**Product: heated, rotating carrier for six wafers (a susceptor), complete with the reactor base it runs in**

**Who and why**
- Makers of epitaxy reactors need a ready unit to go under their own lid. It heats 150 mm SiC wafers, 0.35 mm thick, while gases grow a crystal layer on them.
- Operators load by wand with the lid open.

**Goals**
- Six wafers a run, at 1,050 °C and 100 mbar, under a lid ceiling at 600 °C.
- Every part of a wafer sees the same gas and heat: at most 5 K across a wafer.
- Carrier speed adjustable up to at least 25 rpm.
- Base pressure 0.002 mbar or lower.
- Hot wear parts change from above, without touching water or wiring.
- No reachable live metal; over-temperature sensing separate from the lid's pyrometer.

**Environment**
- Hydrogen, ammonia and metal-organic vapour. No grease or dust near wafers.

**Limits**
- Passes a 950 mm opening, all fittings included.
- At most 600 mm deep from the lid joint, hanging cables excepted.
- At most 250 kg.

**Fixed interfaces**
- Lid: sunk seal land 630 to 668 mm across; eight guide-pin holes, 15 mm wide and 16 deep, on a 694 mm circle at ±26.5, ±67.5, ±112.5 and ±157.5°. Wafer faces lie 38 mm below the land.
- Frame: six M10 on a 696 mm circle, from below.
- Weld ends: water 12.7 mm, hydrogen 6.35 mm. Pump lines (up to four) and gauge: KF25.
- Heater supplies: up to 100 V and 450 A a circuit, 55 kW in all. Drive supply: 24 V, 2 A.
- Water: 12 l/min a circuit at 3 bar, returned at most 15 K warmer.

**Business**
- 60 units a year.
- Premium product: layer quality and uptime outweigh price, but the volume won't repay costly tooling.

**Design reasoning**

**Heat and room**

I start with the heat. A plate of 280 mm radius has 0.246 m² of top face. Between 1,050 °C and a ceiling at 600 °C, black faces would exchange 141 kW/m². With both at an emissivity near 0.85 the factor is 0.74, so about 26 kW goes up. I allow 16 kW for what reaches the cooled floor, wall and flange. The heaters therefore need about 42 kW.

The lid's land fixes the bore at 630. Six stations on a radius of 186 put the outer edge of each pocket at 263 and leave 32 between neighbours. That leaves room outside the plate for an exhaust passage, and a clear middle for the hub.

**Making every wafer see the same gas**

If the wafers only ride round with the plate, one edge of each always faces the centre and the other the exhaust. Each wafer has to turn about its own centre too. A gear on every carrier would do that, but the plate grows 280 × 4.6e-6 × 1,030 = 1.3 mm in radius. A mesh with a gear fixed to the cool chamber would shift by that much every run, and rubbing teeth shed dust beside the wafers.

I float the carriers on hydrogen instead. Each satellite is a graphite disc of 153 × 9 which weighs 3 N with its wafer. Spread over its underside that is 1.6 mbar. Gas comes up the hollow shaft and spindle into six radial ducts, and rises through two holes into each pocket. Three shallow spirals lead it outward and drag the disc round. A ring groove with four holes then vents it downward. I estimate 3 to 4.5 mbar of supply, 0.1 to 0.3 mm of lift and 0.04 to 0.18 N mm of torque.

The centring pin decides whether it turns. At 30 rpm the satellite pulls outward with 0.30 kg × 0.186 m × (3.14/s)² = 0.55 N. At a friction of 0.3, a tip of 1 mm diameter takes 0.55 × 0.3 × 0.5 = 0.083 N mm. The pin's 4.65 foot carried up at full size would take 0.38 N mm and stall the disc. So the molybdenum pin has a thin tip on a thick foot.

Plate, satellites and rings are graphite with 0.1 mm of SiC, and the fits allow for the coat. The satellite keeps 0.4 a side in its pocket.

**Two heaters**

Induction would need a high-frequency supply and a coil among metal walls, while the reactor offers low voltage and high current. I use graphite resistance heaters under the plate. One zone would take 42 of the 45 kW that a circuit can give, with no way to correct the rim. I split it: a six-track meander out to radius 237, and a separate ring from 243 to 277.

With graphite at 11 µΩm, the meander's 8 mm thick tracks come to about 0.3 ohm, so 90 V drives 300 A and gives 27 kW. The ring, 34 × 4 in section, comes to about 0.125 ohm: 50 V, 400 A and 20 kW.

Sixteen stepped alumina posts carry the heaters and two molybdenum shields. With the same emissivity on every face, two shields cut the radiation to the floor to a third. Current enters through molybdenum electrodes with a neck of 14 × 51. At 105 W/mK and a drop of 1,000 K it leads 105 × 154e-6 × 1,000 / 0.051 = 320 W down to the water-cooled feedthrough. Copper clamps join the two, and graphite foil on both faces of each heater keeps the hot joints pressed.

**Keeping the gases apart**

A molybdenum side shield laps the plate's rim by 18, with a gap of about 3. At 100 mbar and 1,300 K, 20 standard l/min of purge is about 960 l/min. Through 5,300 mm² of gap it leaves at 3 m/s, against the process gas.

The process gas goes over the rim and through 36 holes of 5 mm in the exhaust ring, into a passage 22 wide. Coated, the holes have 651 mm², and the 0.9 gap between ring and side shield adds about 1,600. Both together are small against the eight ways round to the ports, 8 × 22 × 113 = 19,900, so the four ports should draw evenly. A perforated strip on the bore purges the wall.

**The cold vessel**

Floor, wall and flange are 316L, turned, milled and welded. Water runs in channels cut from the air side. The wall's jacket stops 15 short of each end seam, so no weld parts water from vacuum. A floor channel is 14 × 6 and the flow splits both ways round each ring: 0.2 l/s over 168 mm² is 1.2 m/s, enough to sweep air out.

The floor keeps 21 above its channels, and 13 to 15 where a post's socket or a shield's groove lies over one. As a simply supported plate 21 thick under 0.1 MPa it sees 1.24 × 0.1 × (315/21)² = 28 MPa. The shaft hole may double that at its edge. Even 13 thick throughout, that makes 2 × 28 × (21/13)² = 146 MPa, under 316L's yield of 170.

**Drive and service**

A 24 V gear motor turns a bellows coupling and a bought magnetic-fluid rotary seal. The base plate on its shaft is 420 steel, as the shaft is. Three jack screws level the graphite spindle on it and three molybdenum screws lock it. The spindle's spigot stands 6 high and the drive pin only 2, so the plate is centred before it has to find the pin. One hub screw holds the plate. The other hot parts above it rest by weight and lift out.

Under the floor, steel guards cover the live ends, and glands take the pull of cables and hoses. A thermocouple ends 4 mm below each heater for a separate cut-out.

**Making and assembling 60 a year**

Nothing earns a costly mould. Graphite is turned, milled and coated, with the ducts gun-drilled. Shields, liner and guards are laser cut, and bent or rolled where they aren't flat. The posts are pressed, fired and ground, because fired alumina is too hard to turn or mill. Seals, feedthroughs, motor, driver, coupling, glands and screws are bought.

The vessel is welded and leak tested first. Next come feedthroughs, water test, guards, rotary seal and drive. From above follow the base plate, clamps, electrodes, posts, shields and heaters, then the side shield, liner, exhaust ring and spindle. The main plate, outer ring, pins and satellites go in last.

**Check against the brief**

- Six wafers: met; each recess is 150.8 across after coating and 0.4 deep.
- 1,050 °C: to be tested; 47 kW is installed against about 42. Hydrogen's conduction to the ceiling isn't in that sum, and must be added before release.
- Same gas and heat: to be tested; I estimate 3 K across a wafer of the 5 allowed, but a thermal model has yet to be made to show it.
- Speed: 30 rpm by design, which covers the 25 for the plate, and the driver named under supplies adjusts it. The satellites' spin is to be tested. At the supply's low end of 0.04 N mm even a new pin stalls its disc at 30 rpm, so each speed's least flow must be worked out. A pin worn to a friction of 0.65 takes all 0.18 N mm and stalls its disc at 30 rpm, so pins are wear parts.
- Base pressure: designed for 0.001 mbar; to be tested, once the gas let in by the EPDM rings is summed against the pump's speed.
- Service from above: met; one screw frees the main plate, and four more free the heaters.
- Live ends and sensing: met, with two thermocouples, and guards whose largest opening, a 6 mm drain, keeps out a 12 mm test finger.
- Gases and dust: graphite is coated, nothing inside is greased and the satellites float. Dust is to be tested, and so are the seals. Ammonia attacks FKM, so the KF40 and ISO-F63 rings are of EPDM, which withstands it but lets more gas through. Ammonia may also nitride the bare molybdenum of side shield and liner, so hot samples must prove their life.
- Opening: met, 830 of 950 over the flange's water stubs.
- Depth: met, 516 of 600 to the motor's plug.
- Mass: met by estimate, about 200 of 250 kg.
- Lid, frame and KF25 ports: met; the land is 630 to 668, the pin holes lie on 694 and the M10 on 696, and the wafer faces lie 38 below the land.
- Weld ends: met for hydrogen and for the water of floor, wall, flange and rotary seal; missed on the power feedthroughs, which take their water by hose. The rotary seal's own water ends are 6.35, so a turned reducer to 12.7 is welded to each before the seal goes in. For the feedthroughs I ask the buyer: can the reactor serve them by cable and hose, or must the base carry a manifold? A manifold would need room for 1.5 m of insulating hose on each live pole, and that layout is still to be worked out.
- Supplies: met by calculation, 90 of 100 V and 400 of 450 A at most, 47 of 55 kW in all; the heaters' resistance is to be tested. The motor takes 1 A at 24 V, but the reactor offers neither a driver to set its speed nor the 5 V for its encoder. So a bought, cased driver comes loose with the base, to be fixed beside the 24 V supply. It runs on the 24 V, sets the speed, feeds the encoder and is set to hold the motor to 1.5 A. Its cable plugs into the connector panel under the floor.
- Water: the floor is worst, 9 kW / (0.2 kg/s × 4.19) = 11 K of the 15 allowed; to be tested.
- Cost: not costed. No piece needs a costly mould or die.

The heater cables are a weak spot. Their 50 mm² carries up to 8 A/mm² and relies on the water inside. Dry, it can't bear 400 A, so the reactor needs a flow switch on each pole that cuts the power, and the supplier has to confirm the rating.

The model below has no manifold for the power feedthroughs' water, and leaves out the loose motor driver.

design.py (build123d, millimetres) builds the pieces and their assembly, and ends with product, the parts list, where each made piece names the folder of its shop programs. Its other words: bodies: what moves as one, the first standing still; joins: how the copies of a body hold; joints: a tree, each at 0 in the pose drawn; holds_by: the pair that keeps a setting, or hand, or load; lifts_off: kept on by its weight, or free to be pulled out; order: each copy with the way it comes from, and how far; show: about six seconds of the product at work; stands: false if it is held, hung or bolted down; mounted: what a wall, door or bench holds; part_of: the larger machine; yearly: how many are made in a year; spec: the ratings, loads, sizes and flows of such a product; harnesses: wires and cables with their ends, holds and runs, cut to length. Part 1 of 2:

FILE: design.py
"""Six-wafer planetary graphite susceptor in the open base of its epitaxy reactor."""
from itertools import accumulate
from math import copysign, cos, radians, sin, tan

from build123d import *


# Wafers and satellites; the fits leave room for the SiC coat
SIC = 0.1
STATIONS, STATION_R = 6, 186
WAFER_D, WAFER_T = 150, 0.35
RECESS_D, RECESS_H = 151, 0.4  # wafer pocket 150, for SiC
DISH_D, DISH_H = 146, 0.1  # the wafer lies on its edge and is free to bow
SAT_D, SAT_T = 153, 9
POCKET_D, POCKET_H = 154.2, 6
PIN_D, PIN_FOOT, PIN_HOLE, PIN_SUNK, DRIVE_PIN_L, DRIVE_HOLE, DRIVE_HOLE_H, LIFT_TAP = 4.65, 4.7, 5, 5, 7, 5.5, 2, 8
TIP_D, TIP_L, TIP_LEAD, TIP_HOLE, TIP_HOLE_H = 1, 2.8, 0.3, 1.4, 3
EDGE = 0.5

# Main plate and its gas bearings: 0.1 to 1 standard l/min of hydrogen at 3 to 4.5 mbar lifts each 3 N satellite by 0.1 to 0.3, and drags it round with 0.04 to 0.18 N mm
PLATE_R, PLATE_T = 280, 22
DISC_D, DISC_T, REGISTER_D, REGISTER_H = 120, 4, 120.6, 2.5
PLENUM_D, WELL_D, WELL_Z = 30, 50, 11
DUCT_D, DUCT_Z, PLUG_TAP_H, PLUG_SEAT_D, PLUG_SEAT_H = 5, 6, 17, 8.5, 3.5
PLUG_D, PLUG_L, PLUG_HEAD_D, PLUG_HEAD_H, PLUG_SLOT, RELIEF_D, RELIEF_W = 6, 11, 8, 3, 1.5, 4.6, 2
FEED_R, FEED_H, FEED_HOLE, GROOVE_W = 12, 1.5, 2, 6
SPIRALS, SPIRAL_IN, SPIRAL_OUT, SPIRAL_W, SPIRAL_H = 3, 18, 60, 12, 0.8
VENT_R, VENT_H, VENT_HOLE, VENTS = 70, 2, 4, 4
HUB_D, HUB_T, HOT_SCREW, HOT_HOLE, HUB_SCREW_L, TERMINAL_SCREW_L = 49.6, 3, 8, 8.4, 25, 20

# Outer ring; heights from the plate's top
RING_BORE, CREST_R, KNEE_R, RING_R, SKIRT_R, RING_BLEND = 270, 274, 289, 307, 297, 4
LIP_Z, CREST_Z, KNEE_Z, RIM_Z = 6, 22.5, 20, 13
SKIRT_Z = -29
LUG_ANGLE = 37

# Chamber flange and the purge strip on its bore
BORE_R, LAND_R, FLANGE_R, FLANGE_T, LAND_H = 315, 334, 374, 30, 1
LID_R, LID_HOLE, LID_HOLE_H, LID_ANGLES = 347, 15, 16, (26.5, 67.5, 112.5, 157.5)
SMALL_TAP, SMALL_TAP_H, SMALL_ANGLES = 5, 10, (37, 147.5)
STRIP_T, STRIP_ANGLE, WINDOW_ANGLE, STRIP_H, WINDOW_H = 2, 42, 34, 21, 10
JETS, JET_STEP, JET_D, JET_Z = 5, 8.75, 3, 15
PURGE_W, PURGE_H, PURGE_BLEND, PURGE_END_D, PURGE_ANGLE, PURGE_FEED_AT = 7, 14, 3, 30, 34, 4
FLANGE_WATER_R, FLANGE_PORTS, FLANGE_PORT_Z, FLANGE_PORT_D, FLANGE_PORT_L = 344, (270, 90), 10, 8, 33

# Cooled wall and floor: 12 l/min runs at 1.2 m/s or more in every channel and sweeps the air out
WALL_T, WALL_H, JACKET_T, JACKET_Z = 12, 162, 4, 15
WALL_CHANNELS, WALL_CHANNEL_W, CROSSING_W = range(25, 138, 28), 12, 24
FLOOR_R, FLOOR_T, SHAFT_HOLE, PORT_SUNK = 362, 30, 54, 2
FLOOR_CHANNELS = ((0, 80), (0, 130), (0, 180), (26, 240), (0, 328))  # centre x and radius; the fourth passes between the two zones' ports
CHANNEL_W, CHANNEL_H, COVER_W, COVER_T = 14, 6, 20, 3
WATER_D, WATER_L, GAS_D, GAS_L, STUB_WALL, STUB_SUNK = 12.7, 45, 6.35, 23, 1.2, 4  # weld ends 12.7 and 6.35
GAS_HOLE, WELD_PLAY = 4.5, 0.15
MOUNTS, MOUNT_R, MOUNT_TAP, FLOOR_TAP_H = 6, 348, 10, 18
ISO_D, ISO_T, ISO_RECESS, ISO_RECESS_H, ISO_PCD, ISO_TAP = 130, 12, 70, 4.5, 110, 8  # ISO-F63
KF25, KF40 = (40, 26.2, 28, 24), (55, 41.2, 44.5, 40)  # KF25 and KF40: flange, recess, tube, bore
KF_L, KF_RIM, KF_RECESS_H, KF_TAPER, WEB = 55, 3, 2.5, tan(radians(15)), 3.9
PROBE_TAP, PROBE_PITCH, PROBE_L, PROBE_HOLE = 8, 1, 135, 10

# Exhaust passage between side shield and liner, and the ring that roofs it
SIDE_SHIELD_R, LINER_R, SLEEVE_PLAY, SLEEVE_SUNK, RIM_LAP = 283, 306, 0.3, 6, 18
KEY_W, KEY_SLOT, KEY_H, KEY_PLAY, BLEED_ANGLES, BLEED_D, BLEED_Z = 7, 8, 3, 1, (-45, 45, 135, 225), 1.5, 20
EXHAUST_IN, EXHAUST_OUT, EXHAUST_T, EXHAUST_SPIGOT_H, LEDGE_H, SKIRT_PLAY = 285, 309, 5, 3, 4, 1
EXHAUST_HOLES, EXHAUST_HOLE, EXHAUST_HOLE_R, OUTLET_R, OUTLET_D = 36, 5, 290.5, 295, 18

# Heater in two zones: a meander of 0.3 ohm gives 27 kW at 90 V, and an edge ring of 0.125 ohm 20 kW at 50 V
HEATER_EYE, TRACK_WIDTHS, SLOT_W, BRIDGE, HEATER_T, EDGE_W, EDGE_T = 63, (21, 23, 24, 25, 26, 25), 6, 30, 8, 34, 4
ZONES_X, TERMINAL_Y, SPREADER_D, SPREADER_T, FOIL_T = (218, -252), 50, 24, 2, 0.5
SHIELD_IN, SHIELD_OUT, SHIELD_T, SHIELD_PLAY, ELECTRODE_GAP = 43, 278, 1, 4, 5
POST_STEPS = ((30, 88), (23, 98), (16, 108))  # diameter and height: lower shield, upper shield, heater
POST_FOOT, POST_VENT, POST_ANGLES, SOCKET_D, SOCKET_H = 11.7, 2, (45, 135), 12, 8
ELECTRODE_D, ELECTRODE_TAP_H, NECK_D, SHANK_L, PAD_T = 25, 15, 14, 19, 6
CLAMP_W, CLAMP_NOSE, CLAMP_H, CLAMP_SLIT, CLAMP_SCREW, CLAMP_HOLE, CLAMP_SCREWS_AT = 25, 22.5, 40, 1.5, 6, 6.6, ((14, 10), (14, 30))
CONDUCTOR_D, CONDUCTOR_IN, CONDUCTOR_OUT, RETURN_Z, RETURN_L, RETURN_ANGLE = 12.7, 90, 95, 60, 25, -60

# Terminal guards and earth
GUARD_L, GUARD_W, GUARD_H, GUARD_T, SIDE_T, EAR_X, EAR_Y, EAR_EDGE = 240, 90, 190, 3, 2, 25, 140, 14
GUARD_TAP, GUARD_TAP_H, GUARD_HOLE, GUARD_DROP, DRAIN_D = 8, 12, 10, 140, 6
POWER_D, GLAND_D, GLAND_HOLE, GLAND_BORE, GLAND_GRIP, CABLE_UNION_L, CABLE_UNION_IN = 24, 40, 40.4, 32, (26, 46), 34, 23
HOSE_D, HOSE_GLAND_D, HOSE_GLAND_HOLE, HOSE_GLAND_BORE, HOSE_GRIP, HOSE_X = 8, 16, 16.4, 10, (13, 23), 28
EARTH_ANGLE, PALM_T, LUG_L, LUG_D, SPLIT_T = 30, 2.6, 37, 12.4, 2.2

# Spindle and base plate
FOOT_D, FOOT_T, STEM_D, STEM_BORE, TABLE_D, TABLE_T = 80, 16, 34, 20, 110, 16
SPIGOT_PLAY, SPIGOT_H, SPIGOT_LEAD = 0.2, 6, 2.5  # the spigot centres the plate before the drive pin meets it
SPIGOT_D = PLENUM_D - 4 * SIC - SPIGOT_PLAY
LEVEL_R, LEVEL_SCREW, LEVEL_HOLE, LEVEL_GAP, KEY_HOLE, HEAD_HOLE, WASHER_T = 31, 6, 7, 2, 7, 13.5, 1.6
RISERS, RISER_R, RISER_D = 3, 8, 3
BASE_HUB_D, BASE_H, BASE_T, BASE_SOCKET, BASE_GRUB_Z, NOSE_D, NOSE_H = 52, 60, 12, 50, 31, 19.88, 8  # the nose is a gap seal for the bearing gas, with 0.04 of play when hot
GRUB, GRUB_L, SHORT_GRUB_L = 6, 10, 6

# Drive
SEAL_D, SEAL_L, SHAFT_D, SHAFT_IN, SHAFT_FLAT, SHAFT_BORE, TAIL_D, TAIL_L, UNION_Z = 76, 110, 25, 60, 10, 8, 14, 29, 60
BELL_D, BELL_BORE, BELL_H, BELL_FLANGE_T, BELL_FLOOR, BELL_PCD, BELL_HOLE = 52, 42, 65, 8, 4, 64, 5.5
BELL_KEY_HOLE, BELL_KEY_Z = 10, (14, 44)
MOTOR_L, MOTOR_BOSS, MOTOR_PCD, MOTOR_HOLE, MOTOR_SHAFT, COUPLING_Z = 115, 22, 28, 3.4, 8, 9
HEADER_AT = (0, -7)
SEAL_WATER_Z, REDUCER_L, REDUCER_STEP = (-35, -85), 25, 3

# Leads, their clips, the stay beside the motor and the connector panel
DRIVE_CABLE_D, PROBE_LEAD_D, EARTH_D, PROBE_TAIL, PROBE_LOOP_R, GASKET_T = 6, 4, 12, 45, 32, 1
CLIP_W, CLIP_WALL, CLIP_LEGS_T, CLIP_REACH, CLIP_TAP, CLIP_TAP_H, CLIP_HOLE, CLIP_WASHER_T = 12, 2.3, 1.6, 7.5, 5, 10, 5.3, 1
DRIVE_X, DRIVE_CLIP_Y, PROBE_X, PROBE_CLIP_Y, EARTH_CLIP_Y, EARTH_DROP = 35, 150, 70, 195, 70, 100
STAY_X, STAY_W, STAY_H, STAY_EYE, STAY_CABLE_Y, TIES_Z, TIE_HOLE, TIE_PITCH, STRIPPED_Z = 40, 64, 145, 53, 17, range(40, 151, 55), 4.5, 10, 8
PANEL_Y, PANEL_W, PANEL_H, PANEL_FOOT, PANEL_SCREW_Y, PANEL_SUNK, PANEL_PLAY = 275, 180, 48, 26, 17, 1, 0.5
CONNECTOR_DROP, BRACKET_T, BRACKET_CORNER, SEAT_CORNER = 27, 2, 4, 3
INLET_D, INLET_HOLE, INLET_L, PROBE_SOCKET_D, PROBE_SOCKET_HOLE, PROBE_SOCKET_L = 16, 16.3, 24, 22, 22.3, 20

# Heights in the product
DECK = MOTOR_L + BELL_H + SEAL_L + WEB + FLOOR_T  # top of the chamber floor
UNDER = DECK - FLOOR_T
PLATE_TOP, SLEEVE_Z = DECK + 150, DECK - SLEEVE_SUNK
PLATE_Z, SAT_Z, FLANGE_Z, HEATER_Z = PLATE_TOP - PLATE_T, PLATE_TOP - POCKET_H, DECK + WALL_H, DECK + POST_STEPS[2][1]
SIDE_SHIELD_H, LINER_H = PLATE_Z + RIM_LAP - SLEEVE_Z, PLATE_TOP + SKIRT_Z - EXHAUST_T - SLEEVE_Z
SEAL_Z, KF_Z, OUTLET_Z = UNDER - WEB, DECK - PORT_SUNK - KF_L, UNDER + PORT_SUNK - KF_L
BASE_Z, MOTOR_Z = SEAL_Z + SHAFT_IN - BASE_SOCKET, SEAL_Z - SEAL_L - BELL_H
SPINDLE_Z, CLAMP_Z = BASE_Z + BASE_H + LEVEL_GAP, KF_Z - WEB + CONDUCTOR_IN - SHANK_L
SPINDLE_H, ELECTRODE_Z = PLATE_Z - SPINDLE_Z, CLAMP_Z + CLAMP_H - SHANK_L
ELECTRODE_L = HEATER_Z - FOIL_T - ELECTRODE_Z
POLE_Z, GUARD_Z, STAY_Z, PANEL_Z = KF_Z - WEB - CONDUCTOR_OUT, UNDER - GUARD_H, MOTOR_Z + BELL_H - BELL_FLANGE_T, UNDER + PANEL_SUNK
CONNECTOR_Z = PANEL_Z - CONNECTOR_DROP

# Radii in the product
WALL_OUT = BORE_R + WALL_T
JACKET_R, JACKET_H = WALL_OUT + WELD_PLAY, WALL_H - 2 * JACKET_Z
SEAL_WATER_R = SEAL_D / 2 - 1 + GAS_L  # tips of the rotary feedthrough's water ends
*TRACKS_IN, EDGE_IN = accumulate((w + SLOT_W for w in TRACK_WIDTHS), initial=HEATER_EYE)
UP, DOWN = (Align.CENTER, Align.CENTER, Align.MIN), (Align.CENTER, Align.CENTER, Align.MAX)


def polar(r, angle):
    return r * cos(radians(angle)), r * sin(radians(angle))


def circle(r, n, start=0):
    return [polar(r, start + 360 * k / n) for k in range(n)]


def pairs(r, angles):
    return [polar(r, side * a) for a in angles for side in (1, -1)]


def radial(r, angle, z):
    """A place whose z axis points away from the product's axis."""
    return Rot(0, 0, angle) * Location((r, 0, z), (0, 90, 0))


# Patterns
STATION_ANGLES = [360 * k / STATIONS for k in range(STATIONS)]
JET_ANGLES = [JET_STEP * (k - JETS // 2) for k in range(JETS)]
STATIONS_AT, FEEDS_AT, VENTS_AT = circle(STATION_R, STATIONS), circle(FEED_R, 2), circle(VENT_R, VENTS, 45)
LOCKS_AT, JACKS_AT, DRIVE_AT, RISERS_AT = circle(LEVEL_R, 3, 30), circle(LEVEL_R, 3, 90), polar(46, 90), circle(RISER_R, RISERS)
LID_AT, SMALL_AT, MOUNTS_AT = pairs(LID_R, LID_ANGLES), [polar(LID_R, a) for a in SMALL_ANGLES], circle(MOUNT_R, MOUNTS)
LIFTS_AT, EARTH_AT, KEY_AT = circle(46, 3, 30), polar(MOUNT_R, EARTH_ANGLE), (LINER_R + SHIELD_T / 2, 0)
POST_RADII = [r - SLOT_W / 2 for r in TRACKS_IN[1::2]] + [EDGE_IN + EDGE_W / 2]  # a post under a slot carries both tracks
POSTS_AT = [p for r in POST_RADII for p in pairs(r, POST_ANGLES)]
POLES, HOSES, EARS = [(0, TERMINAL_Y), (0, -TERMINAL_Y)], circle(HOSE_X, 2), [(x, y) for x in (EAR_X, -EAR_X) for y in (EAR_Y, -EAR_Y)]
TERMINALS_AT, HOSES_AT, EARS_AT = ([(zone + x, y) for zone in ZONES_X for x, y in places] for places in (POLES, HOSES, EARS))
RETURN_ANGLES = [RETURN_ANGLE + 180 * (y < 0) for x, y in TERMINALS_AT]
EXHAUSTS_AT, PROBES_AT, GAUGE_AT, PURGE_AT = circle(OUTLET_R, 4, 45), (polar(220, 65), polar(260, 115)), polar(214, -65), polar(260, -115)
CHANNEL_LINKS = [((-1) ** k * a, (-1) ** k * b) for k, ((_, a), (_, b)) in enumerate(zip(FLOOR_CHANNELS, FLOOR_CHANNELS[1:]))]
WATER_AT, JACKET_PORTS = ((0, -FLOOR_CHANNELS[0][1]), (0, FLOOR_CHANNELS[-1][1])), ((0, WALL_CHANNELS[0]), (180, WALL_CHANNELS[-1]))  # in and out
ISO_AT, BELL_AT, MOTOR_AT = circle(ISO_PCD / 2, 4, 45), circle(BELL_PCD / 2, 4, 45), circle(MOTOR_PCD / 2, 4, 45)
SOCKETS_X = PROBE_X, -PROBE_X
PANEL_SCREWS_AT = [(x, PANEL_Y + PANEL_SCREW_Y) for x in SOCKETS_X]
PANEL_SEAT = [(x * (PANEL_W / 2 + PANEL_PLAY), PANEL_Y + PANEL_FOOT / 2 + y * (PANEL_FOOT / 2 + PANEL_PLAY)) for x, y in ((-1, -1), (1, -1), (1, 1), (-1, 1))]
DRIVE_CLIP, EARTH_CLIP = (DRIVE_X, DRIVE_CLIP_Y, DRIVE_CABLE_D), (EARTH_AT[0], EARTH_CLIP_Y, EARTH_D)  # x, y and the lead's diameter
PROBE_CLIPS = [(x, PROBE_CLIP_Y, PROBE_LEAD_D) for x in SOCKETS_X]
CLIPS = [DRIVE_CLIP, *PROBE_CLIPS, EARTH_CLIP]
CLIP_SCREWS_AT = [(x - copysign(d + CLIP_REACH, x), y) for x, y, d in CLIPS]  # all on solid floor between the water channels


def turned(*profile):
    """A solid of revolution from (radius, z) corners."""
    with BuildPart() as part:
        with BuildSketch(Plane.XZ):
            Polygon(*profile, align=None)
        revolve(axis=Axis.Z)
    return part.part


def tube(inner, outer, height, z=0):
    return turned((inner, z), (outer, z), (outer, z + height), (inner, z + height))


def drill_point(d, depth):
    return turned((0, -depth), (0, -depth - 0.3 * d), (d / 2, -depth))


def at(places, z):
    return [Pos(*p, z) for p in places]


def bearing_room():
    """What is cut from the plate at one station, z = 0 on the pocket's floor"""
    with BuildPart() as room:
        Cylinder(POCKET_D / 2, POCKET_H, align=UP)
        add(tube(FEED_R - GROOVE_W / 2, FEED_R + GROOVE_W / 2, FEED_H, -FEED_H))
        add(tube(VENT_R - GROOVE_W / 2, VENT_R + GROOVE_W / 2, VENT_H, -VENT_H))
        with BuildSketch():
            with BuildLine(mode=Mode.PRIVATE):
                spiral = CenterArc(((SPIRAL_IN - SPIRAL_OUT) / 2, 0), (SPIRAL_IN + SPIRAL_OUT) / 2, 0, 180)
            with PolarLocations(0, SPIRALS):
                SlotArc(spiral, SPIRAL_W)
        extrude(amount=SPIRAL_H, dir=(0, 0, -1))
        Cylinder(PIN_HOLE / 2, PIN_SUNK, align=DOWN)
        with Locations(*FEEDS_AT):
            Cylinder(FEED_HOLE / 2, PLATE_T - POCKET_H - DUCT_Z, align=DOWN)
        with Locations(*VENTS_AT):
            Cylinder(VENT_HOLE / 2, PLATE_T, align=DOWN)
    return room.part


def make_main_plate():
    with BuildPart() as plate:
        Cylinder(PLATE_R, PLATE_T, align=UP)
        chamfer(plate.edges().filter_by(GeomType.CIRCLE), EDGE)
        with Locations((0, 0, PLATE_T)):
            Hole(REGISTER_D / 2, REGISTER_H)
            CounterBoreHole(PLENUM_D / 2, WELL_D / 2, PLATE_T - WELL_Z)
        with Locations(*LOCKS_AT, *JACKS_AT):  # the levelling key passes here
            Hole(KEY_HOLE / 2)
        with Locations(DRIVE_AT):  # the drive pin is sighted from above
            Cylinder(DRIVE_HOLE / 2, DRIVE_HOLE_H, align=UP, mode=Mode.SUBTRACT)
            add(drill_point(DRIVE_HOLE, DRIVE_HOLE_H), rotation=(180, 0, 0), mode=Mode.SUBTRACT)
            Hole(VENT_HOLE / 2)
        with Locations(*LIFTS_AT):  # M8 for the lifting handle
            Hole(LIFT_TAP / 2)
        with Locations((0, 0, PLATE_T - POCKET_H)), PolarLocations(STATION_R, STATIONS):
            add(bearing_room(), mode=Mode.SUBTRACT)
        with Locations(*[radial(PLATE_R, a, DUCT_Z) for a in STATION_ANGLES]):
            Hole(DUCT_D / 2, PLATE_R - PLENUM_D / 3)
            CounterBoreHole(PLUG_D / 2, PLUG_SEAT_D / 2, PLUG_SEAT_H, PLUG_TAP_H)
    return plate.part


def make_duct_plug():
    with BuildPart() as plug:
        Cylinder(PLUG_D / 2, PLUG_L, align=DOWN)
        chamfer(plug.edges().sort_by(Axis.Z)[0], EDGE)
        add(tube(RELIEF_D / 2, PLUG_D, RELIEF_W, -RELIEF_W), mode=Mode.SUBTRACT)
        Cylinder(PLUG_HEAD_D / 2, PLUG_HEAD_H, align=UP)
        with Locations((0, 0, PLUG_HEAD_H)):
            Box(2 * PLUG_HEAD_D, PLUG_SLOT, PLUG_SLOT, align=DOWN, mode=Mode.SUBTRACT)
    return plug.part


def make_satellite():
    with BuildPart() as satellite:
        Cylinder(SAT_D / 2, SAT_T, align=UP)
        chamfer(satellite.edges().sort_by(Axis.Z)[0], EDGE)
        with Locations((0, 0, SAT_T)):
            CounterBoreHole(DISH_D / 2, RECESS_D / 2, RECESS_H, RECESS_H + DISH_H)
        Cylinder(TIP_HOLE / 2, TIP_HOLE_H, align=UP, mode=Mode.SUBTRACT)
    return satellite.part


def make_pin():  # at 30 rpm the thin tip's friction takes half the gas's torque
    with BuildPart() as pin:
        Cylinder(PIN_D / 2, PIN_FOOT, align=UP)
        Cylinder(TIP_D / 2, PIN_FOOT + TIP_L, align=UP)
        chamfer(pin.edges().sort_by(Axis.Z)[-1], TIP_LEAD)
    return pin.part


def make_drive_pin():
    with BuildPart() as pin:
        Cylinder(PIN_D / 2, DRIVE_PIN_L, align=UP)
        chamfer(pin.edges().sort_by(Axis.Z)[-1], EDGE)
    return pin.part


def make_centre_disc():
    with BuildPart() as disc:
        Cylinder(DISC_D / 2, DISC_T, align=UP)
        chamfer(disc.edges().sort_by(Axis.Z)[-1], EDGE)
    return disc.part


def make_hub_flange():  # holds the plate down and shuts its plenum
    return tube(HOT_HOLE / 2, HUB_D / 2, HUB_T)


def ring_section(rim_z, soften, size):
    with BuildSketch() as section:
        Polygon((RING_BORE, LIP_Z), (SKIRT_R - LIP_Z, LIP_Z), (SKIRT_R, 0), (SKIRT_R, SKIRT_Z), (RING_R, SKIRT_Z), (RING_R, rim_z), (KNEE_R, KNEE_Z),
                (CREST_R, CREST_Z - 1), (CREST_R - 1, CREST_Z), (RING_BORE + EDGE, CREST_Z), (RING_BORE, CREST_Z - EDGE), align=None)
        soften(section.vertices().group_by(Axis.X)[-1].sort_by(Axis.Y)[-1], size)
    return section.sketch


def key_notch():
    with BuildSketch() as notch:
        SlotCenterPoint((EXHAUST_OUT, 0), (LINER_R - KEY_PLAY, 0), KEY_SLOT)
    return notch.sketch


def make_outer_ring():
    with BuildPart() as ring:
        with BuildSketch(Plane.XZ):
            add(ring_section(RIM_Z, fillet, RING_BLEND))
        revolve(axis=Axis.Z)
        with BuildSketch(Plane.XZ.rotated((0, 0, -LUG_ANGLE / 2))):  # level lug before the purge strip
            add(ring_section(KNEE_Z, chamfer, EDGE))
        revolve(axis=Axis.Z, revolution_arc=LUG_ANGLE)
        with BuildSketch(Plane.XY.offset(SKIRT_Z)):  # the liner's key keeps the lug before the strip
            add(key_notch())
        extrude(amount=KEY_H + KEY_PLAY, mode=Mode.SUBTRACT)
    return ring.part


def make_exhaust_ring():  # meters the spent gas, carries the outer ring and lifts out on hooks in its holes
    with BuildPart() as ring:
        add(tube(EXHAUST_IN, EXHAUST_OUT, EXHAUST_T))
        add(tube(EXHAUST_IN, SKIRT_R - SKIRT_PLAY, LEDGE_H, EXHAUST_T))
        add(tube(EXHAUST_IN, LINER_R - EDGE, EXHAUST_SPIGOT_H, -EXHAUST_SPIGOT_H))
        with PolarLocations(EXHAUST_HOLE_R, EXHAUST_HOLES, 180 / EXHAUST_HOLES):
            Hole(EXHAUST_HOLE / 2)
        extrude(key_notch(), EXHAUST_T, both=True, mode=Mode.SUBTRACT)
    return ring.part


def make_side_shield():  # keeps the edge hot; its lap over the plate's rim is the purged gap that shuts the heater room
    return tube(SIDE_SHIELD_R, SIDE_SHIELD_R + SHIELD_T, SIDE_SHIELD_H)


def make_liner():  # thin, so that it leads little heat from the rings to the floor
    with BuildPart() as liner:
        add(tube(LINER_R, LINER_R + SHIELD_T, LINER_H + EXHAUST_T + 2 * KEY_H, -KEY_H))
        with Locations(KEY_AT):  # a key at each end
            Box(KEY_W, KEY_W, 3 * LINER_H, mode=Mode.INTERSECT)
        add(tube(LINER_R, LINER_R + SHIELD_T, LINER_H))
        with Locations(*[radial(LINER_R, a, BLEED_Z) for a in BLEED_ANGLES]):  # these draw the strip's purge down the wall
            Hole(BLEED_D / 2, 2 * SHIELD_T)
    return liner.part


def make_spindle():  # foot, stem and support plate in one
    with BuildPart() as spindle:
        Cylinder(FOOT_D / 2, FOOT_T, align=UP)
        Cylinder(STEM_D / 2, SPINDLE_H, align=UP)
        with Locations((0, 0, SPINDLE_H)):
            Cylinder(TABLE_D / 2, TABLE_T, align=DOWN)
            Cylinder(SPIGOT_D / 2, SPIGOT_H, align=UP)
        chamfer(spindle.edges().sort_by(Axis.Z)[-1], SPIGOT_LEAD)
        Cylinder(STEM_BORE / 2, SPINDLE_H - TABLE_T, align=UP, mode=Mode.SUBTRACT)
        Hole(HOT_SCREW / 2)
        with Locations((*DRIVE_AT, SPINDLE_H)):
            Hole(PIN_HOLE / 2, PIN_SUNK)
        with Locations(*RISERS_AT):
            Hole(RISER_D / 2)
        with Locations(*at(LOCKS_AT + JACKS_AT, SPINDLE_H)):
            Hole(HEAD_HOLE / 2, TABLE_T)
        with Locations(*at(LOCKS_AT, FOOT_T)):
            Hole(LEVEL_HOLE / 2, FOOT_T)
        with Locations(*at(JACKS_AT, FOOT_T)):
            Hole(LEVEL_SCREW / 2, FOOT_T)
    return spindle.part


def make_base_plate():  # of the shaft's steel, so that both grow alike; the floor cools its hub across 1 mm of hydrogen
    with BuildPart() as base:
        Cylinder(BASE_HUB_D / 2, BASE_H, align=UP)
        with Locations((0, 0, BASE_H)):
            Cylinder(FOOT_D / 2, BASE_T, align=DOWN)
            Cylinder(NOSE_D / 2, NOSE_H, align=UP)
        chamfer([base.edges().sort_by(Axis.Z)[k] for k in (0, -1)], EDGE)
        Cylinder(SHAFT_D / 2, BASE_SOCKET, align=UP, mode=Mode.SUBTRACT)
        Hole(SHAFT_BORE / 2)
        with Locations(*LOCKS_AT):
            Hole(LEVEL_SCREW / 2)
        with Locations(radial(0, 0, BASE_GRUB_Z)):
            Cylinder(GRUB / 2, BASE_HUB_D, align=UP, mode=Mode.SUBTRACT)
    return base.part


def heater_slots():
    """Radius, middle angle and span of the slots between the tracks; each leaves a bridge at both ends."""
    radii = [r - SLOT_W / 2 for r in TRACKS_IN[1:]]
    return [(r, 180 * (k % 2), 360 - 2 * round(BRIDGE / radians(r))) for k, r in enumerate(radii)]


def make_heater():
    with BuildPart() as heater:
        with BuildSketch():
            Circle(EDGE_IN - SLOT_W)
            Circle(HEATER_EYE, mode=Mode.SUBTRACT)
            for r, middle, span in heater_slots():
                with BuildLine(mode=Mode.PRIVATE):
                    arc = CenterArc((0, 0), r, middle - span / 2, span)
                SlotArc(arc, SLOT_W, mode=Mode.SUBTRACT)
            with Locations((-PLATE_R, 0), (heater_slots()[0][0], 0)):  # the halves meet only in the inner track
                Rectangle(PLATE_R, SLOT_W, align=(Align.MIN, Align.CENTER), mode=Mode.SUBTRACT)
            with Locations(*TERMINALS_AT[:2]):
                Circle(HOT_HOLE / 2, mode=Mode.SUBTRACT)
        extrude(amount=HEATER_T)
    return heater.part


def make_edge_heater():  # makes up the rim's loss, and is trimmed on its own supply
    with BuildPart() as heater:
        with BuildSketch():
            Circle(EDGE_IN + EDGE_W)
            Circle(EDGE_IN, mode=Mode.SUBTRACT)
            Rectangle(PLATE_R, SLOT_W, align=(Align.MAX, Align.CENTER), mode=Mode.SUBTRACT)
            with Locations(*TERMINALS_AT[2:]):
                Circle(HOT_HOLE / 2, mode=Mode.SUBTRACT)
        extrude(amount=EDGE_T)
    return heater.part


def make_electrode():  # the neck lets only 300 W down to the feedthrough
    with BuildPart() as electrode:
        Cylinder(CONDUCTOR_D / 2, SHANK_L, align=UP)
        with Locations((0, 0, ELECTRODE_L)):
            Cylinder(NECK_D / 2, ELECTRODE_L - SHANK_L, align=DOWN)
            Cylinder(ELECTRODE_D / 2, PAD_T, align=DOWN)
        chamfer([electrode.edges().sort_by(Axis.Z)[k] for k in (0, -1)], EDGE)
        with Locations((0, 0, ELECTRODE_L)):
            Hole(HOT_SCREW / 2, ELECTRODE_TAP_H)
    return electrode.part


def make_electrode_clamp():  # slit block that grips conductor and electrode, each by a screw
    with BuildPart() as clamp:
        with Locations((-CLAMP_W / 2, 0)):
            Box(CLAMP_W / 2 + CLAMP_NOSE, CLAMP_W, CLAMP_H, align=(Align.MIN, Align.CENTER, Align.MIN))
        Hole(CONDUCTOR_D / 2)
        Box(CLAMP_NOSE, CLAMP_SLIT, CLAMP_H, align=(Align.MIN, Align.CENTER, Align.MIN), mode=Mode.SUBTRACT)
        with Locations(Plane.XZ.offset(CLAMP_W / 2)), Locations(*CLAMP_SCREWS_AT):
            CounterBoreHole(CLAMP_SCREW / 2, CLAMP_HOLE / 2, CLAMP_W / 2)
    return clamp.part


def make_heater_post():
    with BuildPart() as post:
        Cylinder(POST_FOOT / 2, SOCKET_H - 1, align=DOWN)
        for d, height in POST_STEPS:
            Cylinder(d / 2, height, align=UP)
        with Locations((0, 0, POST_VENT)):  # vents the socket
            Box(POST_VENT, 3 * SOCKET_D, 2 * SOCKET_H, align=DOWN, mode=Mode.SUBTRACT)
    return post.part


def shield_holes(level):
    sizes = (POSTS_AT, POST_STEPS[level + 1][0] + SHIELD_PLAY), (TERMINALS_AT, ELECTRODE_D + 2 * ELECTRODE_GAP), (PROBES_AT, PROBE_HOLE), ([(0, 0)], 2 * SHIELD_IN)
    return [(p, d) for places, d in sizes for p in places]


def pierced_disc(r, holes, thickness):
    with BuildPart() as disc:
        with BuildSketch():
            Circle(r)
            for place, d in holes:
                with Locations(place):
                    Circle(d / 2, mode=Mode.SUBTRACT)
        extrude(amount=thickness)
    return disc.part


def make_lower_shield():
    return pierced_disc(SHIELD_OUT, shield_holes(0), SHIELD_T)


def make_upper_shield():
    return pierced_disc(SHIELD_OUT, shield_holes(1), SHIELD_T)


def purge_groove():  # wide enough to feed all jets alike
    with BuildPart() as room:
        with BuildSketch(Plane.XY.offset(JET_Z)):
            with BuildLine(mode=Mode.PRIVATE):
                arc = CenterArc((0, 0), BORE_R + PURGE_H - PURGE_END_D / 2, -PURGE_ANGLE / 2, PURGE_ANGLE)
            SlotArc(arc, PURGE_END_D)
        extrude(amount=PURGE_W / 2, both=True)
        fillet(room.edges().filter_by(GeomType.CIRCLE), PURGE_BLEND)
    return room.part


def make_chamber_flange():
    with BuildPart() as flange:
        add(tube(BORE_R, FLANGE_R, FLANGE_T))
        with Locations((0, 0, FLANGE_T)):  # the lid's two O-rings seal on this sunk land
            Hole(LAND_R, LAND_H)
        chamfer([e for e in flange.edges().filter_by(GeomType.CIRCLE) if e.arc_center.Z > 1 and abs(e.radius - LAND_R) > 1], EDGE)
        with Locations(*at(LID_AT, FLANGE_T)):  # take the lid's guide pins; their flat floors stay 5 above the water
            CounterSinkHole(LID_HOLE / 2, LID_HOLE / 2 + EDGE, LID_HOLE_H, 90)
        with Locations(*at(SMALL_AT, FLANGE_T)):
            Hole(SMALL_TAP / 2, SMALL_TAP_H)
        add(purge_groove(), mode=Mode.SUBTRACT)
        with Locations(radial(FLANGE_R, PURGE_FEED_AT, JET_Z)):
            CounterBoreHole(GAS_HOLE / 2, (GAS_D + WELD_PLAY) / 2, STUB_SUNK, FLANGE_R - BORE_R)
        for width, depth in ((COVER_W, COVER_T), (CHANNEL_W, COVER_T + CHANNEL_H)):  # water for the seal land
            add(tube(FLANGE_WATER_R - width / 2, FLANGE_WATER_R + width / 2, depth), mode=Mode.SUBTRACT)
        with Locations(*[radial(FLANGE_R, a, FLANGE_PORT_Z) for a in FLANGE_PORTS]):
            CounterBoreHole(FLANGE_PORT_D / 2, (WATER_D + WELD_PLAY) / 2, STUB_SUNK, FLANGE_PORT_L)
            add(drill_point(FLANGE_PORT_D, FLANGE_PORT_L), mode=Mode.SUBTRACT)
    return flange.part


def make_purge_strip():
    with BuildPart() as strip:
        for angle, height, mode in ((STRIP_ANGLE, STRIP_H, Mode.ADD), (WINDOW_ANGLE, WINDOW_H, Mode.SUBTRACT)):
            with BuildSketch(Plane.XZ.rotated((0, 0, -angle / 2))), Locations((BORE_R, 0)):
                Rectangle(STRIP_T, height, align=(Align.MAX, Align.MIN))
            revolve(axis=Axis.Z, revolution_arc=angle, mode=mode)
        with Locations(*[radial(BORE_R, a, JET_Z) for a in JET_ANGLES]):
            Hole(JET_D / 2, 2 * STRIP_T)
    return strip.part


def make_chamber_wall():  # a seamless ring; the jacket ends short of its two seams, so no weld parts water from vacuum
    with BuildPart() as wall:
        add(tube(BORE_R, WALL_OUT, WALL_H))
        for z in WALL_CHANNELS:
            add(tube(WALL_OUT - CHANNEL_H, WALL_OUT, WALL_CHANNEL_W, z - WALL_CHANNEL_W / 2), mode=Mode.SUBTRACT)
        with Locations(*[radial(WALL_OUT, 180 * k, z) for k, z in enumerate(WALL_CHANNELS) if k]):  # the water climbs at opposite sides in turn
            Box(WALL_CHANNELS.step, CROSSING_W, 2 * CHANNEL_H, align=(Align.MIN, Align.CENTER, Align.CENTER), mode=Mode.SUBTRACT)
    return wall.part


def make_water_jacket():
    with BuildPart() as jacket:
        add(tube(JACKET_R, JACKET_R + JACKET_T, JACKET_H))
        with Locations(*[radial(JACKET_R, a, z - JACKET_Z) for a, z in JACKET_PORTS]):
            Hole((WATER_D + WELD_PLAY) / 2, 2 * JACKET_T)
    return jacket.part


def floor_channel(width):
    """Rings that are linked at opposite sides in turn, clear of every port and seal face."""
    with BuildSketch() as channel:
        for x, r in reversed(FLOOR_CHANNELS):
            with Locations((x, 0)):
                Circle(r + width / 2)
                Circle(r - width / 2, mode=Mode.SUBTRACT)
        for a, b in CHANNEL_LINKS:
            with Locations((0, (a + b) / 2)):
                Rectangle(width, abs(b - a))
    return channel.sketch


def make_chamber_floor():
    with BuildPart() as floor:
        add(tube(SHAFT_HOLE / 2, FLOOR_R, FLOOR_T))
        Cylinder(ISO_RECESS / 2, ISO_RECESS_H, align=UP, mode=Mode.SUBTRACT)  # ISO-F63 port
        extrude(floor_channel(COVER_W), COVER_T, mode=Mode.SUBTRACT)
        extrude(floor_channel(CHANNEL_W), COVER_T + CHANNEL_H, mode=Mode.SUBTRACT)
        for r in (SIDE_SHIELD_R, LINER_R):
            add(tube(r - SLEEVE_PLAY, r + SHIELD_T + SLEEVE_PLAY, SLEEVE_SUNK, FLOOR_T - SLEEVE_SUNK), mode=Mode.SUBTRACT)
        for places, d, depth in ((ISO_AT, ISO_TAP, FLOOR_TAP_H), ([*MOUNTS_AT, EARTH_AT], MOUNT_TAP, FLOOR_TAP_H), (EARS_AT, GUARD_TAP, GUARD_TAP_H),
                                 (CLIP_SCREWS_AT + PANEL_SCREWS_AT, CLIP_TAP, CLIP_TAP_H), (EXHAUSTS_AT, KF25[2] + WELD_PLAY, PORT_SUNK), (EXHAUSTS_AT, OUTLET_D, FLOOR_T),
                                 ([GAUGE_AT], KF25[2] + WELD_PLAY, FLOOR_T), (TERMINALS_AT, KF40[2] + WELD_PLAY, FLOOR_T),
                                 ([PURGE_AT], GAS_D + WELD_PLAY, STUB_SUNK), ([PURGE_AT], GAS_HOLE, FLOOR_T), (PROBES_AT, PROBE_TAP, FLOOR_T)):
            with Locations(*places):
                Cylinder(d / 2, depth, align=UP, mode=Mode.SUBTRACT)
        with BuildSketch() as seat:  # locates the connector panel
            Polygon(*PANEL_SEAT, align=None)
            fillet(seat.vertices(), SEAT_CORNER)
        extrude(amount=PANEL_SUNK, mode=Mode.SUBTRACT)
        with Locations(*at(POSTS_AT, FLOOR_T)):
            Hole(SOCKET_D / 2, SOCKET_H)
        with Locations((*KEY_AT, FLOOR_T)):
            Hole(KEY_SLOT / 2, SLEEVE_SUNK + KEY_H + KEY_PLAY)
    return floor.part


def make_channel_cover():
    with BuildPart() as cover:
        extrude(floor_channel(COVER_W - 2 * WELD_PLAY), COVER_T)
        with Locations(*WATER_AT):
            Hole((WATER_D + WELD_PLAY) / 2)
    return cover.part


def make_flange_cover():
    return tube(FLANGE_WATER_R - COVER_W / 2 + WELD_PLAY, FLANGE_WATER_R + COVER_W / 2 - WELD_PLAY, COVER_T)


def make_water_stub():
    return tube(WATER_D / 2 - STUB_WALL, WATER_D / 2, WATER_L)


def make_gas_stub():
    return tube(GAS_D / 2 - STUB_WALL, GAS_D / 2, GAS_L)


def make_water_reducer():  # brings the rotary feedthrough's water ends from 6.35 to 12.7; z = 0 on the socket's floor
    socket, bore, outer = (GAS_D + WELD_PLAY) / 2, WATER_D / 2 - STUB_WALL, WATER_D / 2
    return turned((GAS_HOLE / 2, 0), (GAS_HOLE / 2, REDUCER_STEP), (bore, REDUCER_STEP), (bore, REDUCER_L), (outer, REDUCER_L), (outer, -STUB_SUNK), (socket, -STUB_SUNK), (socket, 0))


def make_terminal_guard():  # covers the live ends of the feedthroughs
    leg, top, low = (GUARD_L + GUARD_T) / 2, -GUARD_T / 2, GUARD_T / 2 - GUARD_H
    with BuildPart() as guard:
        with BuildSketch(Plane.YZ):
            with BuildLine():
                FilletPolyline((-EAR_Y - EAR_EDGE, top), (-leg, top), (-leg, low), (leg, low), (leg, top), (EAR_Y + EAR_EDGE, top), radius=1.5 * GUARD_T)
            trace(line_width=GUARD_T)
        extrude(amount=GUARD_W / 2, both=True)
        for places, d in ((POLES, GLAND_HOLE), (HOSES, HOSE_GLAND_HOLE), (EARS, GUARD_HOLE), ([(0, 0)], DRAIN_D)):
            with Locations(*places):
                Hole(d / 2)
    return guard.part


def make_guard_side():
    with BuildPart() as side:
        with BuildSketch():
            RectangleRounded(GUARD_H, GUARD_L + 2 * GUARD_T, 2 * GUARD_T)
        extrude(amount=SIDE_T)
    return side.part


def make_motor_bell():
    with BuildPart() as bell:
        Cylinder(BELL_D / 2, BELL_H, align=UP)
        with Locations((0, 0, BELL_H)):
            Cylinder(SEAL_D / 2, BELL_FLANGE_T, align=DOWN)
        chamfer([bell.edges().sort_by(Axis.Z)[k] for k in (0, -1)], EDGE)
        with Locations((0, 0, BELL_H)):
            CounterBoreHole(MOTOR_BOSS / 2, BELL_BORE / 2, BELL_H - BELL_FLOOR)
        with Locations(*BELL_AT):
            Hole(BELL_HOLE / 2)
        with Locations(*MOTOR_AT):
            Hole(MOTOR_HOLE / 2)
        with Locations(*[radial(0, 0, z) for z in BELL_KEY_Z]):  # for the key to the coupling's clamp screws
            Cylinder(BELL_KEY_HOLE / 2, BELL_D, align=UP, mode=Mode.SUBTRACT)
    return bell.part


def bracket(width, foot, height, foot_holes, leg_holes):
    """An angle of sheet with its heel on the x axis: the foot runs along +y, and the leg hangs down."""
    with BuildPart() as angle:
        with BuildSketch(Plane.YZ):
            with BuildLine():
                FilletPolyline((foot, -BRACKET_T / 2), (BRACKET_T / 2, -BRACKET_T / 2), (BRACKET_T / 2, -height), radius=1.5 * BRACKET_T)
            trace(line_width=BRACKET_T)
        extrude(amount=width / 2, both=True)
        fillet(angle.edges().filter_by(Axis.Z).group_by(Axis.Y)[-1] + angle.edges().filter_by(Axis.Y).group_by(Axis.Z)[0], BRACKET_CORNER)
        for plane, holes in ((Plane.XY, foot_holes), (Plane.XZ, leg_holes)):
            for place, d in holes:
                with Locations(plane), Locations(place):
                    Hole(d / 2, BRACKET_T)
    return angle.part


def stay_sizes():
    keys = [((0, MOTOR_Z + z - STAY_Z), BELL_KEY_HOLE) for z in BELL_KEY_Z]
    ties = [((STAY_CABLE_Y + side * TIE_PITCH / 2, z - STAY_Z), TIE_HOLE) for z in TIES_Z for side in (1, -1)]
    return STAY_W, STAY_X + STAY_W / 2, STAY_H, [*[((x, STAY_X + y), BELL_HOLE) for x, y in BELL_AT], ((0, STAY_X), STAY_EYE)], keys + ties


def make_cable_stay():  # hangs on the bell's screws and takes the cable's pull off the motor's plug
    return bracket(*stay_sizes())


def panel_sizes():
    sockets = [((x, -CONNECTOR_DROP), PROBE_SOCKET_HOLE) for x in SOCKETS_X]
    return PANEL_W, PANEL_FOOT, PANEL_H, [((x, PANEL_SCREW_Y), BELL_HOLE) for x in SOCKETS_X], [((DRIVE_X, -CONNECTOR_DROP), INLET_HOLE), *sockets]


def make_connector_panel():  # the driver's cable and the reactor's thermocouple cables plug in here
    return bracket(*panel_sizes())


# Bought parts
def make_wafer():
    with BuildPart() as wafer:
        Cylinder(WAFER_D / 2, WAFER_T, align=UP)
    return wafer.part


def make_screw(d, length, key, head_d=0, head_h=0):
    with BuildPart() as screw:
        Cylinder(d / 2, length, align=DOWN)
        chamfer(screw.edges().sort_by(Axis.Z)[0], d / 10)
        if head_d:
            Cylinder(head_d / 2, head_h, align=UP)
        with BuildSketch(Plane.XY.offset(head_h)):
            RegularPolygon(key / 2, 6, major_radius=False)
        extrude(amount=-d / 2, mode=Mode.SUBTRACT)
    return screw.part


def make_kf_stub(size, length=KF_L):
    flange, recess, outer, bore = (d / 2 for d in size)
    return turned((bore, KF_RECESS_H), (recess, KF_RECESS_H), (recess, 0), (flange, 0), (flange, KF_RIM), (outer, KF_RIM + KF_TAPER * (flange - outer)), (outer, length), (bore, length))


def make_centring_ring(bore, lip, seat):
    with BuildPart() as ring:
        Cylinder(lip / 2, 8)
        Cylinder(seat / 2, WEB)
        Hole(bore / 2)
    return ring.part


def make_ring_seal(seat, wide):  # cords of 5 and 5.3, drawn squeezed by 22 and 26%
    with BuildPart() as seal:
        with BuildSketch(Plane.XZ), Locations(((seat + wide) / 2, 0)):
            RectangleRounded(wide, WEB, 0.4 * WEB)
        revolve(axis=Axis.Z)
    return seal.part


def make_kf_clamp(half):  # hinge and wing nut are drawn solid
    with BuildPart() as clamp:
        Cylinder(35, 16)
        with Locations((38, 0)):
            Box(22, 18, 16)  # lugs
        with Locations((-39, 0)):
            Cylinder(6, 16)  # hinge
        with Locations(Location((43, -9, 0), (90, 0, 0))):  # wing nut
            Cylinder(5.5, 8, align=UP)
            with Locations((0, 0, 9)):
                Box(3, 26, 10)
        add(turned((0, -6.05), (23.5, -6.05), (28.5, -4.7), (28.5, 4.7), (23.5, 6.05), (0, 6.05)), mode=Mode.SUBTRACT)
        Hole(23.5)
        split(bisect_by=Plane.XZ, keep=half)
    return clamp.part


def make_conductor():  # water passes inside from the cable to the tip, and back to the compression fitting at its side; drawn solid
    with BuildPart() as conductor:
        with Locations((0, 0, -CONDUCTOR_IN)):
            Cylinder(CONDUCTOR_D / 2, CONDUCTOR_IN + CONDUCTOR_OUT, align=UP)
        with Locations(radial(RETURN_L, 0, RETURN_Z)):
            Cylinder(HOSE_D / 2, RETURN_L, align=DOWN)
            Cylinder(7, 12, align=DOWN)
    return conductor.part


def make_nut(flats, height, bore):
    with BuildPart() as nut:
        with BuildSketch():
            RegularPolygon(flats / 2, 6, major_radius=False)
            Circle(bore / 2, mode=Mode.SUBTRACT)
        extrude(amount=height)
    return nut.part


def make_gland(thread, length, flats, bore, top):  # body and dome nut as one
    with BuildPart() as gland:
        add(make_nut(flats, 0.65 * top, thread))
        add(turned((bore / 2, -length), (thread / 2, -length), (thread / 2, 0), (0.47 * flats, 0), (0.47 * flats, 0.8 * top), (bore / 2 + 1, top), (bore / 2, top)))
    return gland.part


def make_gland_insert(bore, cable, start, top):  # drawn tightened on the cable; slackened, it opens to the gland's bore
    return tube(cable / 2, bore / 2, top - start, start)


def make_cable_union():  # compression union for tube 12.7 and the hose's crimped sleeve; it carries current and water, and passes the slackened gland
    with BuildPart() as union:
        add(turned((CONDUCTOR_D / 2, CABLE_UNION_IN), (10, CABLE_UNION_IN), (10, -6), (14, -6), (14, -CABLE_UNION_L), (4, -CABLE_UNION_L), (4, 0), (CONDUCTOR_D / 2, 0)))
        for low, high in ((-5, 3), (6, CABLE_UNION_IN)):  # a second spanner on the body keeps the nut's torque off the ceramic
            with Locations((0, 0, low)):
                add(make_nut(22, high - low, 19))
    return union.part


def make_clip(d):  # band and rubber lining as one, drawn closed on a lead along y
    r, reach = d / 2 + CLIP_WALL, d + CLIP_REACH
    with BuildPart() as clip:
        with BuildSketch(Plane.XZ):
            Rectangle(reach + CLIP_W / 2, CLIP_LEGS_T, align=Align.MAX)
            with Locations((0, -r)):
                Circle(r)
                Circle(d / 2, mode=Mode.SUBTRACT)
        extrude(amount=CLIP_W / 2, both=True)
        fillet(clip.edges().filter_by(Axis.Z).group_by(Axis.X)[0], 0.4 * CLIP_W)
        with Locations((-reach, 0)):
            Hole(CLIP_HOLE / 2)
    return clip.part


def make_drive_connector():  # M12 A-coded to IEC 61076-2-101; its pins are left off
    return turned((0, -INLET_L), (6, -INLET_L), (INLET_D / 2, -12), (INLET_D / 2, -3), (10, -3), (10, 0), (INLET_D / 2, 0), (INLET_D / 2, 7), (6, 7), (6, 18), (4.2, 18), (4.2, 8), (0, 8))


def make_probe_socket():  # takes a miniature flat-pin plug to ASTM E1684; the terminals lie under its cap
    with BuildPart() as socket:
        Cylinder(PROBE_SOCKET_D / 2, PROBE_SOCKET_L, align=DOWN)
        Cylinder(13, 3, align=UP)
        with GridLocations(7.9, 0, 3, 1):
            Box(3.2, 1, 20, mode=Mode.SUBTRACT)
    return socket.part


def make_probe():
    return turned((0, -PROBE_TAIL), (2.2, -PROBE_TAIL), (2.2, -4), (5.75, -4), (5.75, 0), (4, 0), (4, 8), (1.5, 8), (1.5, PROBE_L), (0, PROBE_L))


def make_earth_lug():
    with BuildPart() as lug:
        with Locations((5, 0)):
            Box(28.5, 18.5, PALM_T, align=UP)
        with Locations(radial(LUG_L, 0, LUG_D / 2)):
            Cylinder(LUG_D / 2, 18, align=DOWN)
        Hole(5.25)
    return lug.part


def make_seal_housing():  # ISO-F63 flange; holds two ball bearings, the fluid seals and their water jacket
    with BuildPart() as housing:
        Cylinder(ISO_D / 2, ISO_T, align=DOWN)
        Cylinder(SEAL_D / 2, SEAL_L, align=DOWN)
        Cylinder(BELL_BORE / 2 - 0.02, SEAL_L + 3, align=DOWN)
        with Locations(*[radial(SEAL_WATER_R - GAS_L, 180, z) for z in SEAL_WATER_Z]):  # water in and out
            add(make_gas_stub())
        with Locations(radial(0, 90, -UNION_Z)):  # gas union: weld end and ring groove
            Cylinder(GAS_D / 2, SEAL_D / 2 + GAS_L, align=UP)
            Cylinder(GAS_HOLE / 2, SEAL_D / 2 + GAS_L, align=UP, mode=Mode.SUBTRACT)
        with Locations((0, 0, -UNION_Z)):
            Cylinder(SHAFT_D / 2 + 4, 8, mode=Mode.SUBTRACT)
        CounterBoreHole(SHAFT_D / 2 + 0.03, ISO_RECESS / 2, ISO_RECESS_H)
        with Locations(*ISO_AT):
            Hole(4.5)
        with Locations(*at(BELL_AT, -SEAL_L)):
            Cylinder(2.5, 12, align=UP, mode=Mode.SUBTRACT)
    return housing.part

def make_seal_shaft():
    with BuildPart() as shaft:
        with Locations((0, 0, -SEAL_L)):
            Cylinder(SHAFT_D / 2, SEAL_L + SHAFT_IN, align=UP)
            Cylinder(TAIL_D / 2, TAIL_L, align=DOWN)
        chamfer(shaft.edges().sort_by(Axis.Z)[-1], 1)
        with Locations((0, 0, -UNION_Z)):
            Cylinder(SHAFT_BORE / 2, UNION_Z + SHAFT_IN, align=UP, mode=Mode.SUBTRACT)
            Cylinder(3, SHAFT_D + 2, rotation=(90, 0, 0), mode=Mode.SUBTRACT)
        with Locations((SHAFT_FLAT + SHAFT_D / 2, 0, 0.6 * SHAFT_IN)):
            Box(SHAFT_D, SHAFT_D, SHAFT_D, mode=Mode.SUBTRACT)
    return shaft.part


def make_motor():
    with BuildPart() as motor:
        add(turned((4.1, 2.5), (MOTOR_BOSS / 2 - 0.02, 2.5), (MOTOR_BOSS / 2 - 0.02, 0), (18, 0), (18, -39.5), (17.9, -39.5), (17.9, -96.5), (16, -96.5), (16, -110.5), (0, -110.5), (0, -7), (4.1, -7)))
        with Locations((*HEADER_AT, -MOTOR_L)):  # JST PH 6 header: two motor leads and the encoder
            Box(15, 5, 5, align=UP)
            Box(13.8, 3.6, 4.5, align=UP, mode=Mode.SUBTRACT)
        with Locations(*MOTOR_AT):
            Hole(1.5, 7)
    return motor.part


def make_motor_shaft():
    with BuildPart() as shaft, Locations((0, 0, 20)):
        Cylinder(MOTOR_SHAFT / 2, 27, align=DOWN)
        with Locations((MOTOR_SHAFT - 1, 0)):
            Box(MOTOR_SHAFT, MOTOR_SHAFT, 15, align=DOWN, mode=Mode.SUBTRACT)
    return shaft.part


def make_coupling():
    with BuildPart() as coupling:
        add(turned((MOTOR_SHAFT / 2, 0), (16, 0), (16, 40), (TAIL_D / 2, 40), (TAIL_D / 2, 13), (MOTOR_SHAFT / 2, 13)))
        for z in (13, 17, 21, 25):  # bellows
            add(tube(11, 16, 2, z), mode=Mode.SUBTRACT)
        with Locations(*[(0, 12, z - COUPLING_Z) for z in BELL_KEY_Z]):  # slit hubs and their clamp screws
            Box(1, 24, 10, mode=Mode.SUBTRACT)
            Cylinder(2, 20, rotation=(0, 90, 0))
    return coupling.part


if __name__ == "__main__":
    FLIP, FACING = Rot(180, 0, 0), Rot(-90, 0, 0)
    satellite, wafer, pin, plug, post, electrode = make_satellite(), make_wafer(), make_pin(), make_duct_plug(), make_heater_post(), make_electrode()
    water_stub, gas_stub, kf25, kf40 = make_water_stub(), make_gas_stub(), make_kf_stub(KF25), make_kf_stub(KF40)
    foil = tube(HOT_HOLE / 2, SPREADER_D / 2, FOIL_T)
    heater_ends = at(TERMINALS_AT[:2], HEATER_Z + HEATER_T) + at(TERMINALS_AT[2:], HEATER_Z + EDGE_T)
    drive_clip, *probe_clips, earth_clip = [Location((x, y, UNDER), 180 * (x < 0)) * make_clip(d) for x, y, d in CLIPS]
    assembly = Compound(children=[
        Pos(0, 0, UNDER) * make_chamber_floor(),  # Chamber floor-1
        Pos(0, 0, UNDER) * make_channel_cover(),  # Channel cover-1
        Pos(0, 0, DECK) * make_chamber_wall(),  # Chamber wall-1
        Pos(0, 0, DECK + JACKET_Z) * make_water_jacket(),  # Water jacket-1
        Pos(0, 0, FLANGE_Z) * make_chamber_flange(),  # Chamber flange-1
        Pos(0, 0, FLANGE_Z) * make_flange_cover(),  # Flange cover-1
        Pos(0, 0, FLANGE_Z) * make_purge_strip(),  # Purge strip-1
        *[radial(JACKET_R, a, DECK + z) * water_stub for a, z in JACKET_PORTS],  # Water stub
        *[p * FLIP * water_stub for p in at(WATER_AT, UNDER + COVER_T)],  # Water stub
        *[radial(FLANGE_R - STUB_SUNK, a, FLANGE_Z + FLANGE_PORT_Z) * water_stub for a in FLANGE_PORTS],  # Water stub
        radial(FLANGE_R - STUB_SUNK, PURGE_FEED_AT, FLANGE_Z + JET_Z) * gas_stub,  # Gas stub-1
        Pos(*PURGE_AT, UNDER + STUB_SUNK) * FLIP * gas_stub,  # Gas stub-2
        *[p * kf25 for p in at(EXHAUSTS_AT, OUTLET_Z)],  # Exhaust port
        Pos(*GAUGE_AT, KF_Z) * kf25,  # Gauge port-1
        *[p * kf40 for p in at(TERMINALS_AT, KF_Z)],  # Power port
        *[p * make_centring_ring(40, 41, 42) for p in at(TERMINALS_AT, KF_Z - WEB / 2)],  # KF ring
        *[p * make_ring_seal(42, 5.6) for p in at(TERMINALS_AT, KF_Z - WEB / 2)],  # KF seal
        *[p * FLIP * make_kf_stub((*KF40[:3], 26), 5) for p in at(TERMINALS_AT, KF_Z - WEB)],  # Feedthrough flange
        *[p * FLIP * tube(CONDUCTOR_D / 2, 13, 46, -4) for p in at(TERMINALS_AT, KF_Z - WEB)],  # Feedthrough insulator
        *[p * Rot(0, 0, a) * FLIP * make_conductor() for p, a in zip(at(TERMINALS_AT, KF_Z - WEB), RETURN_ANGLES)],  # Feedthrough conductor
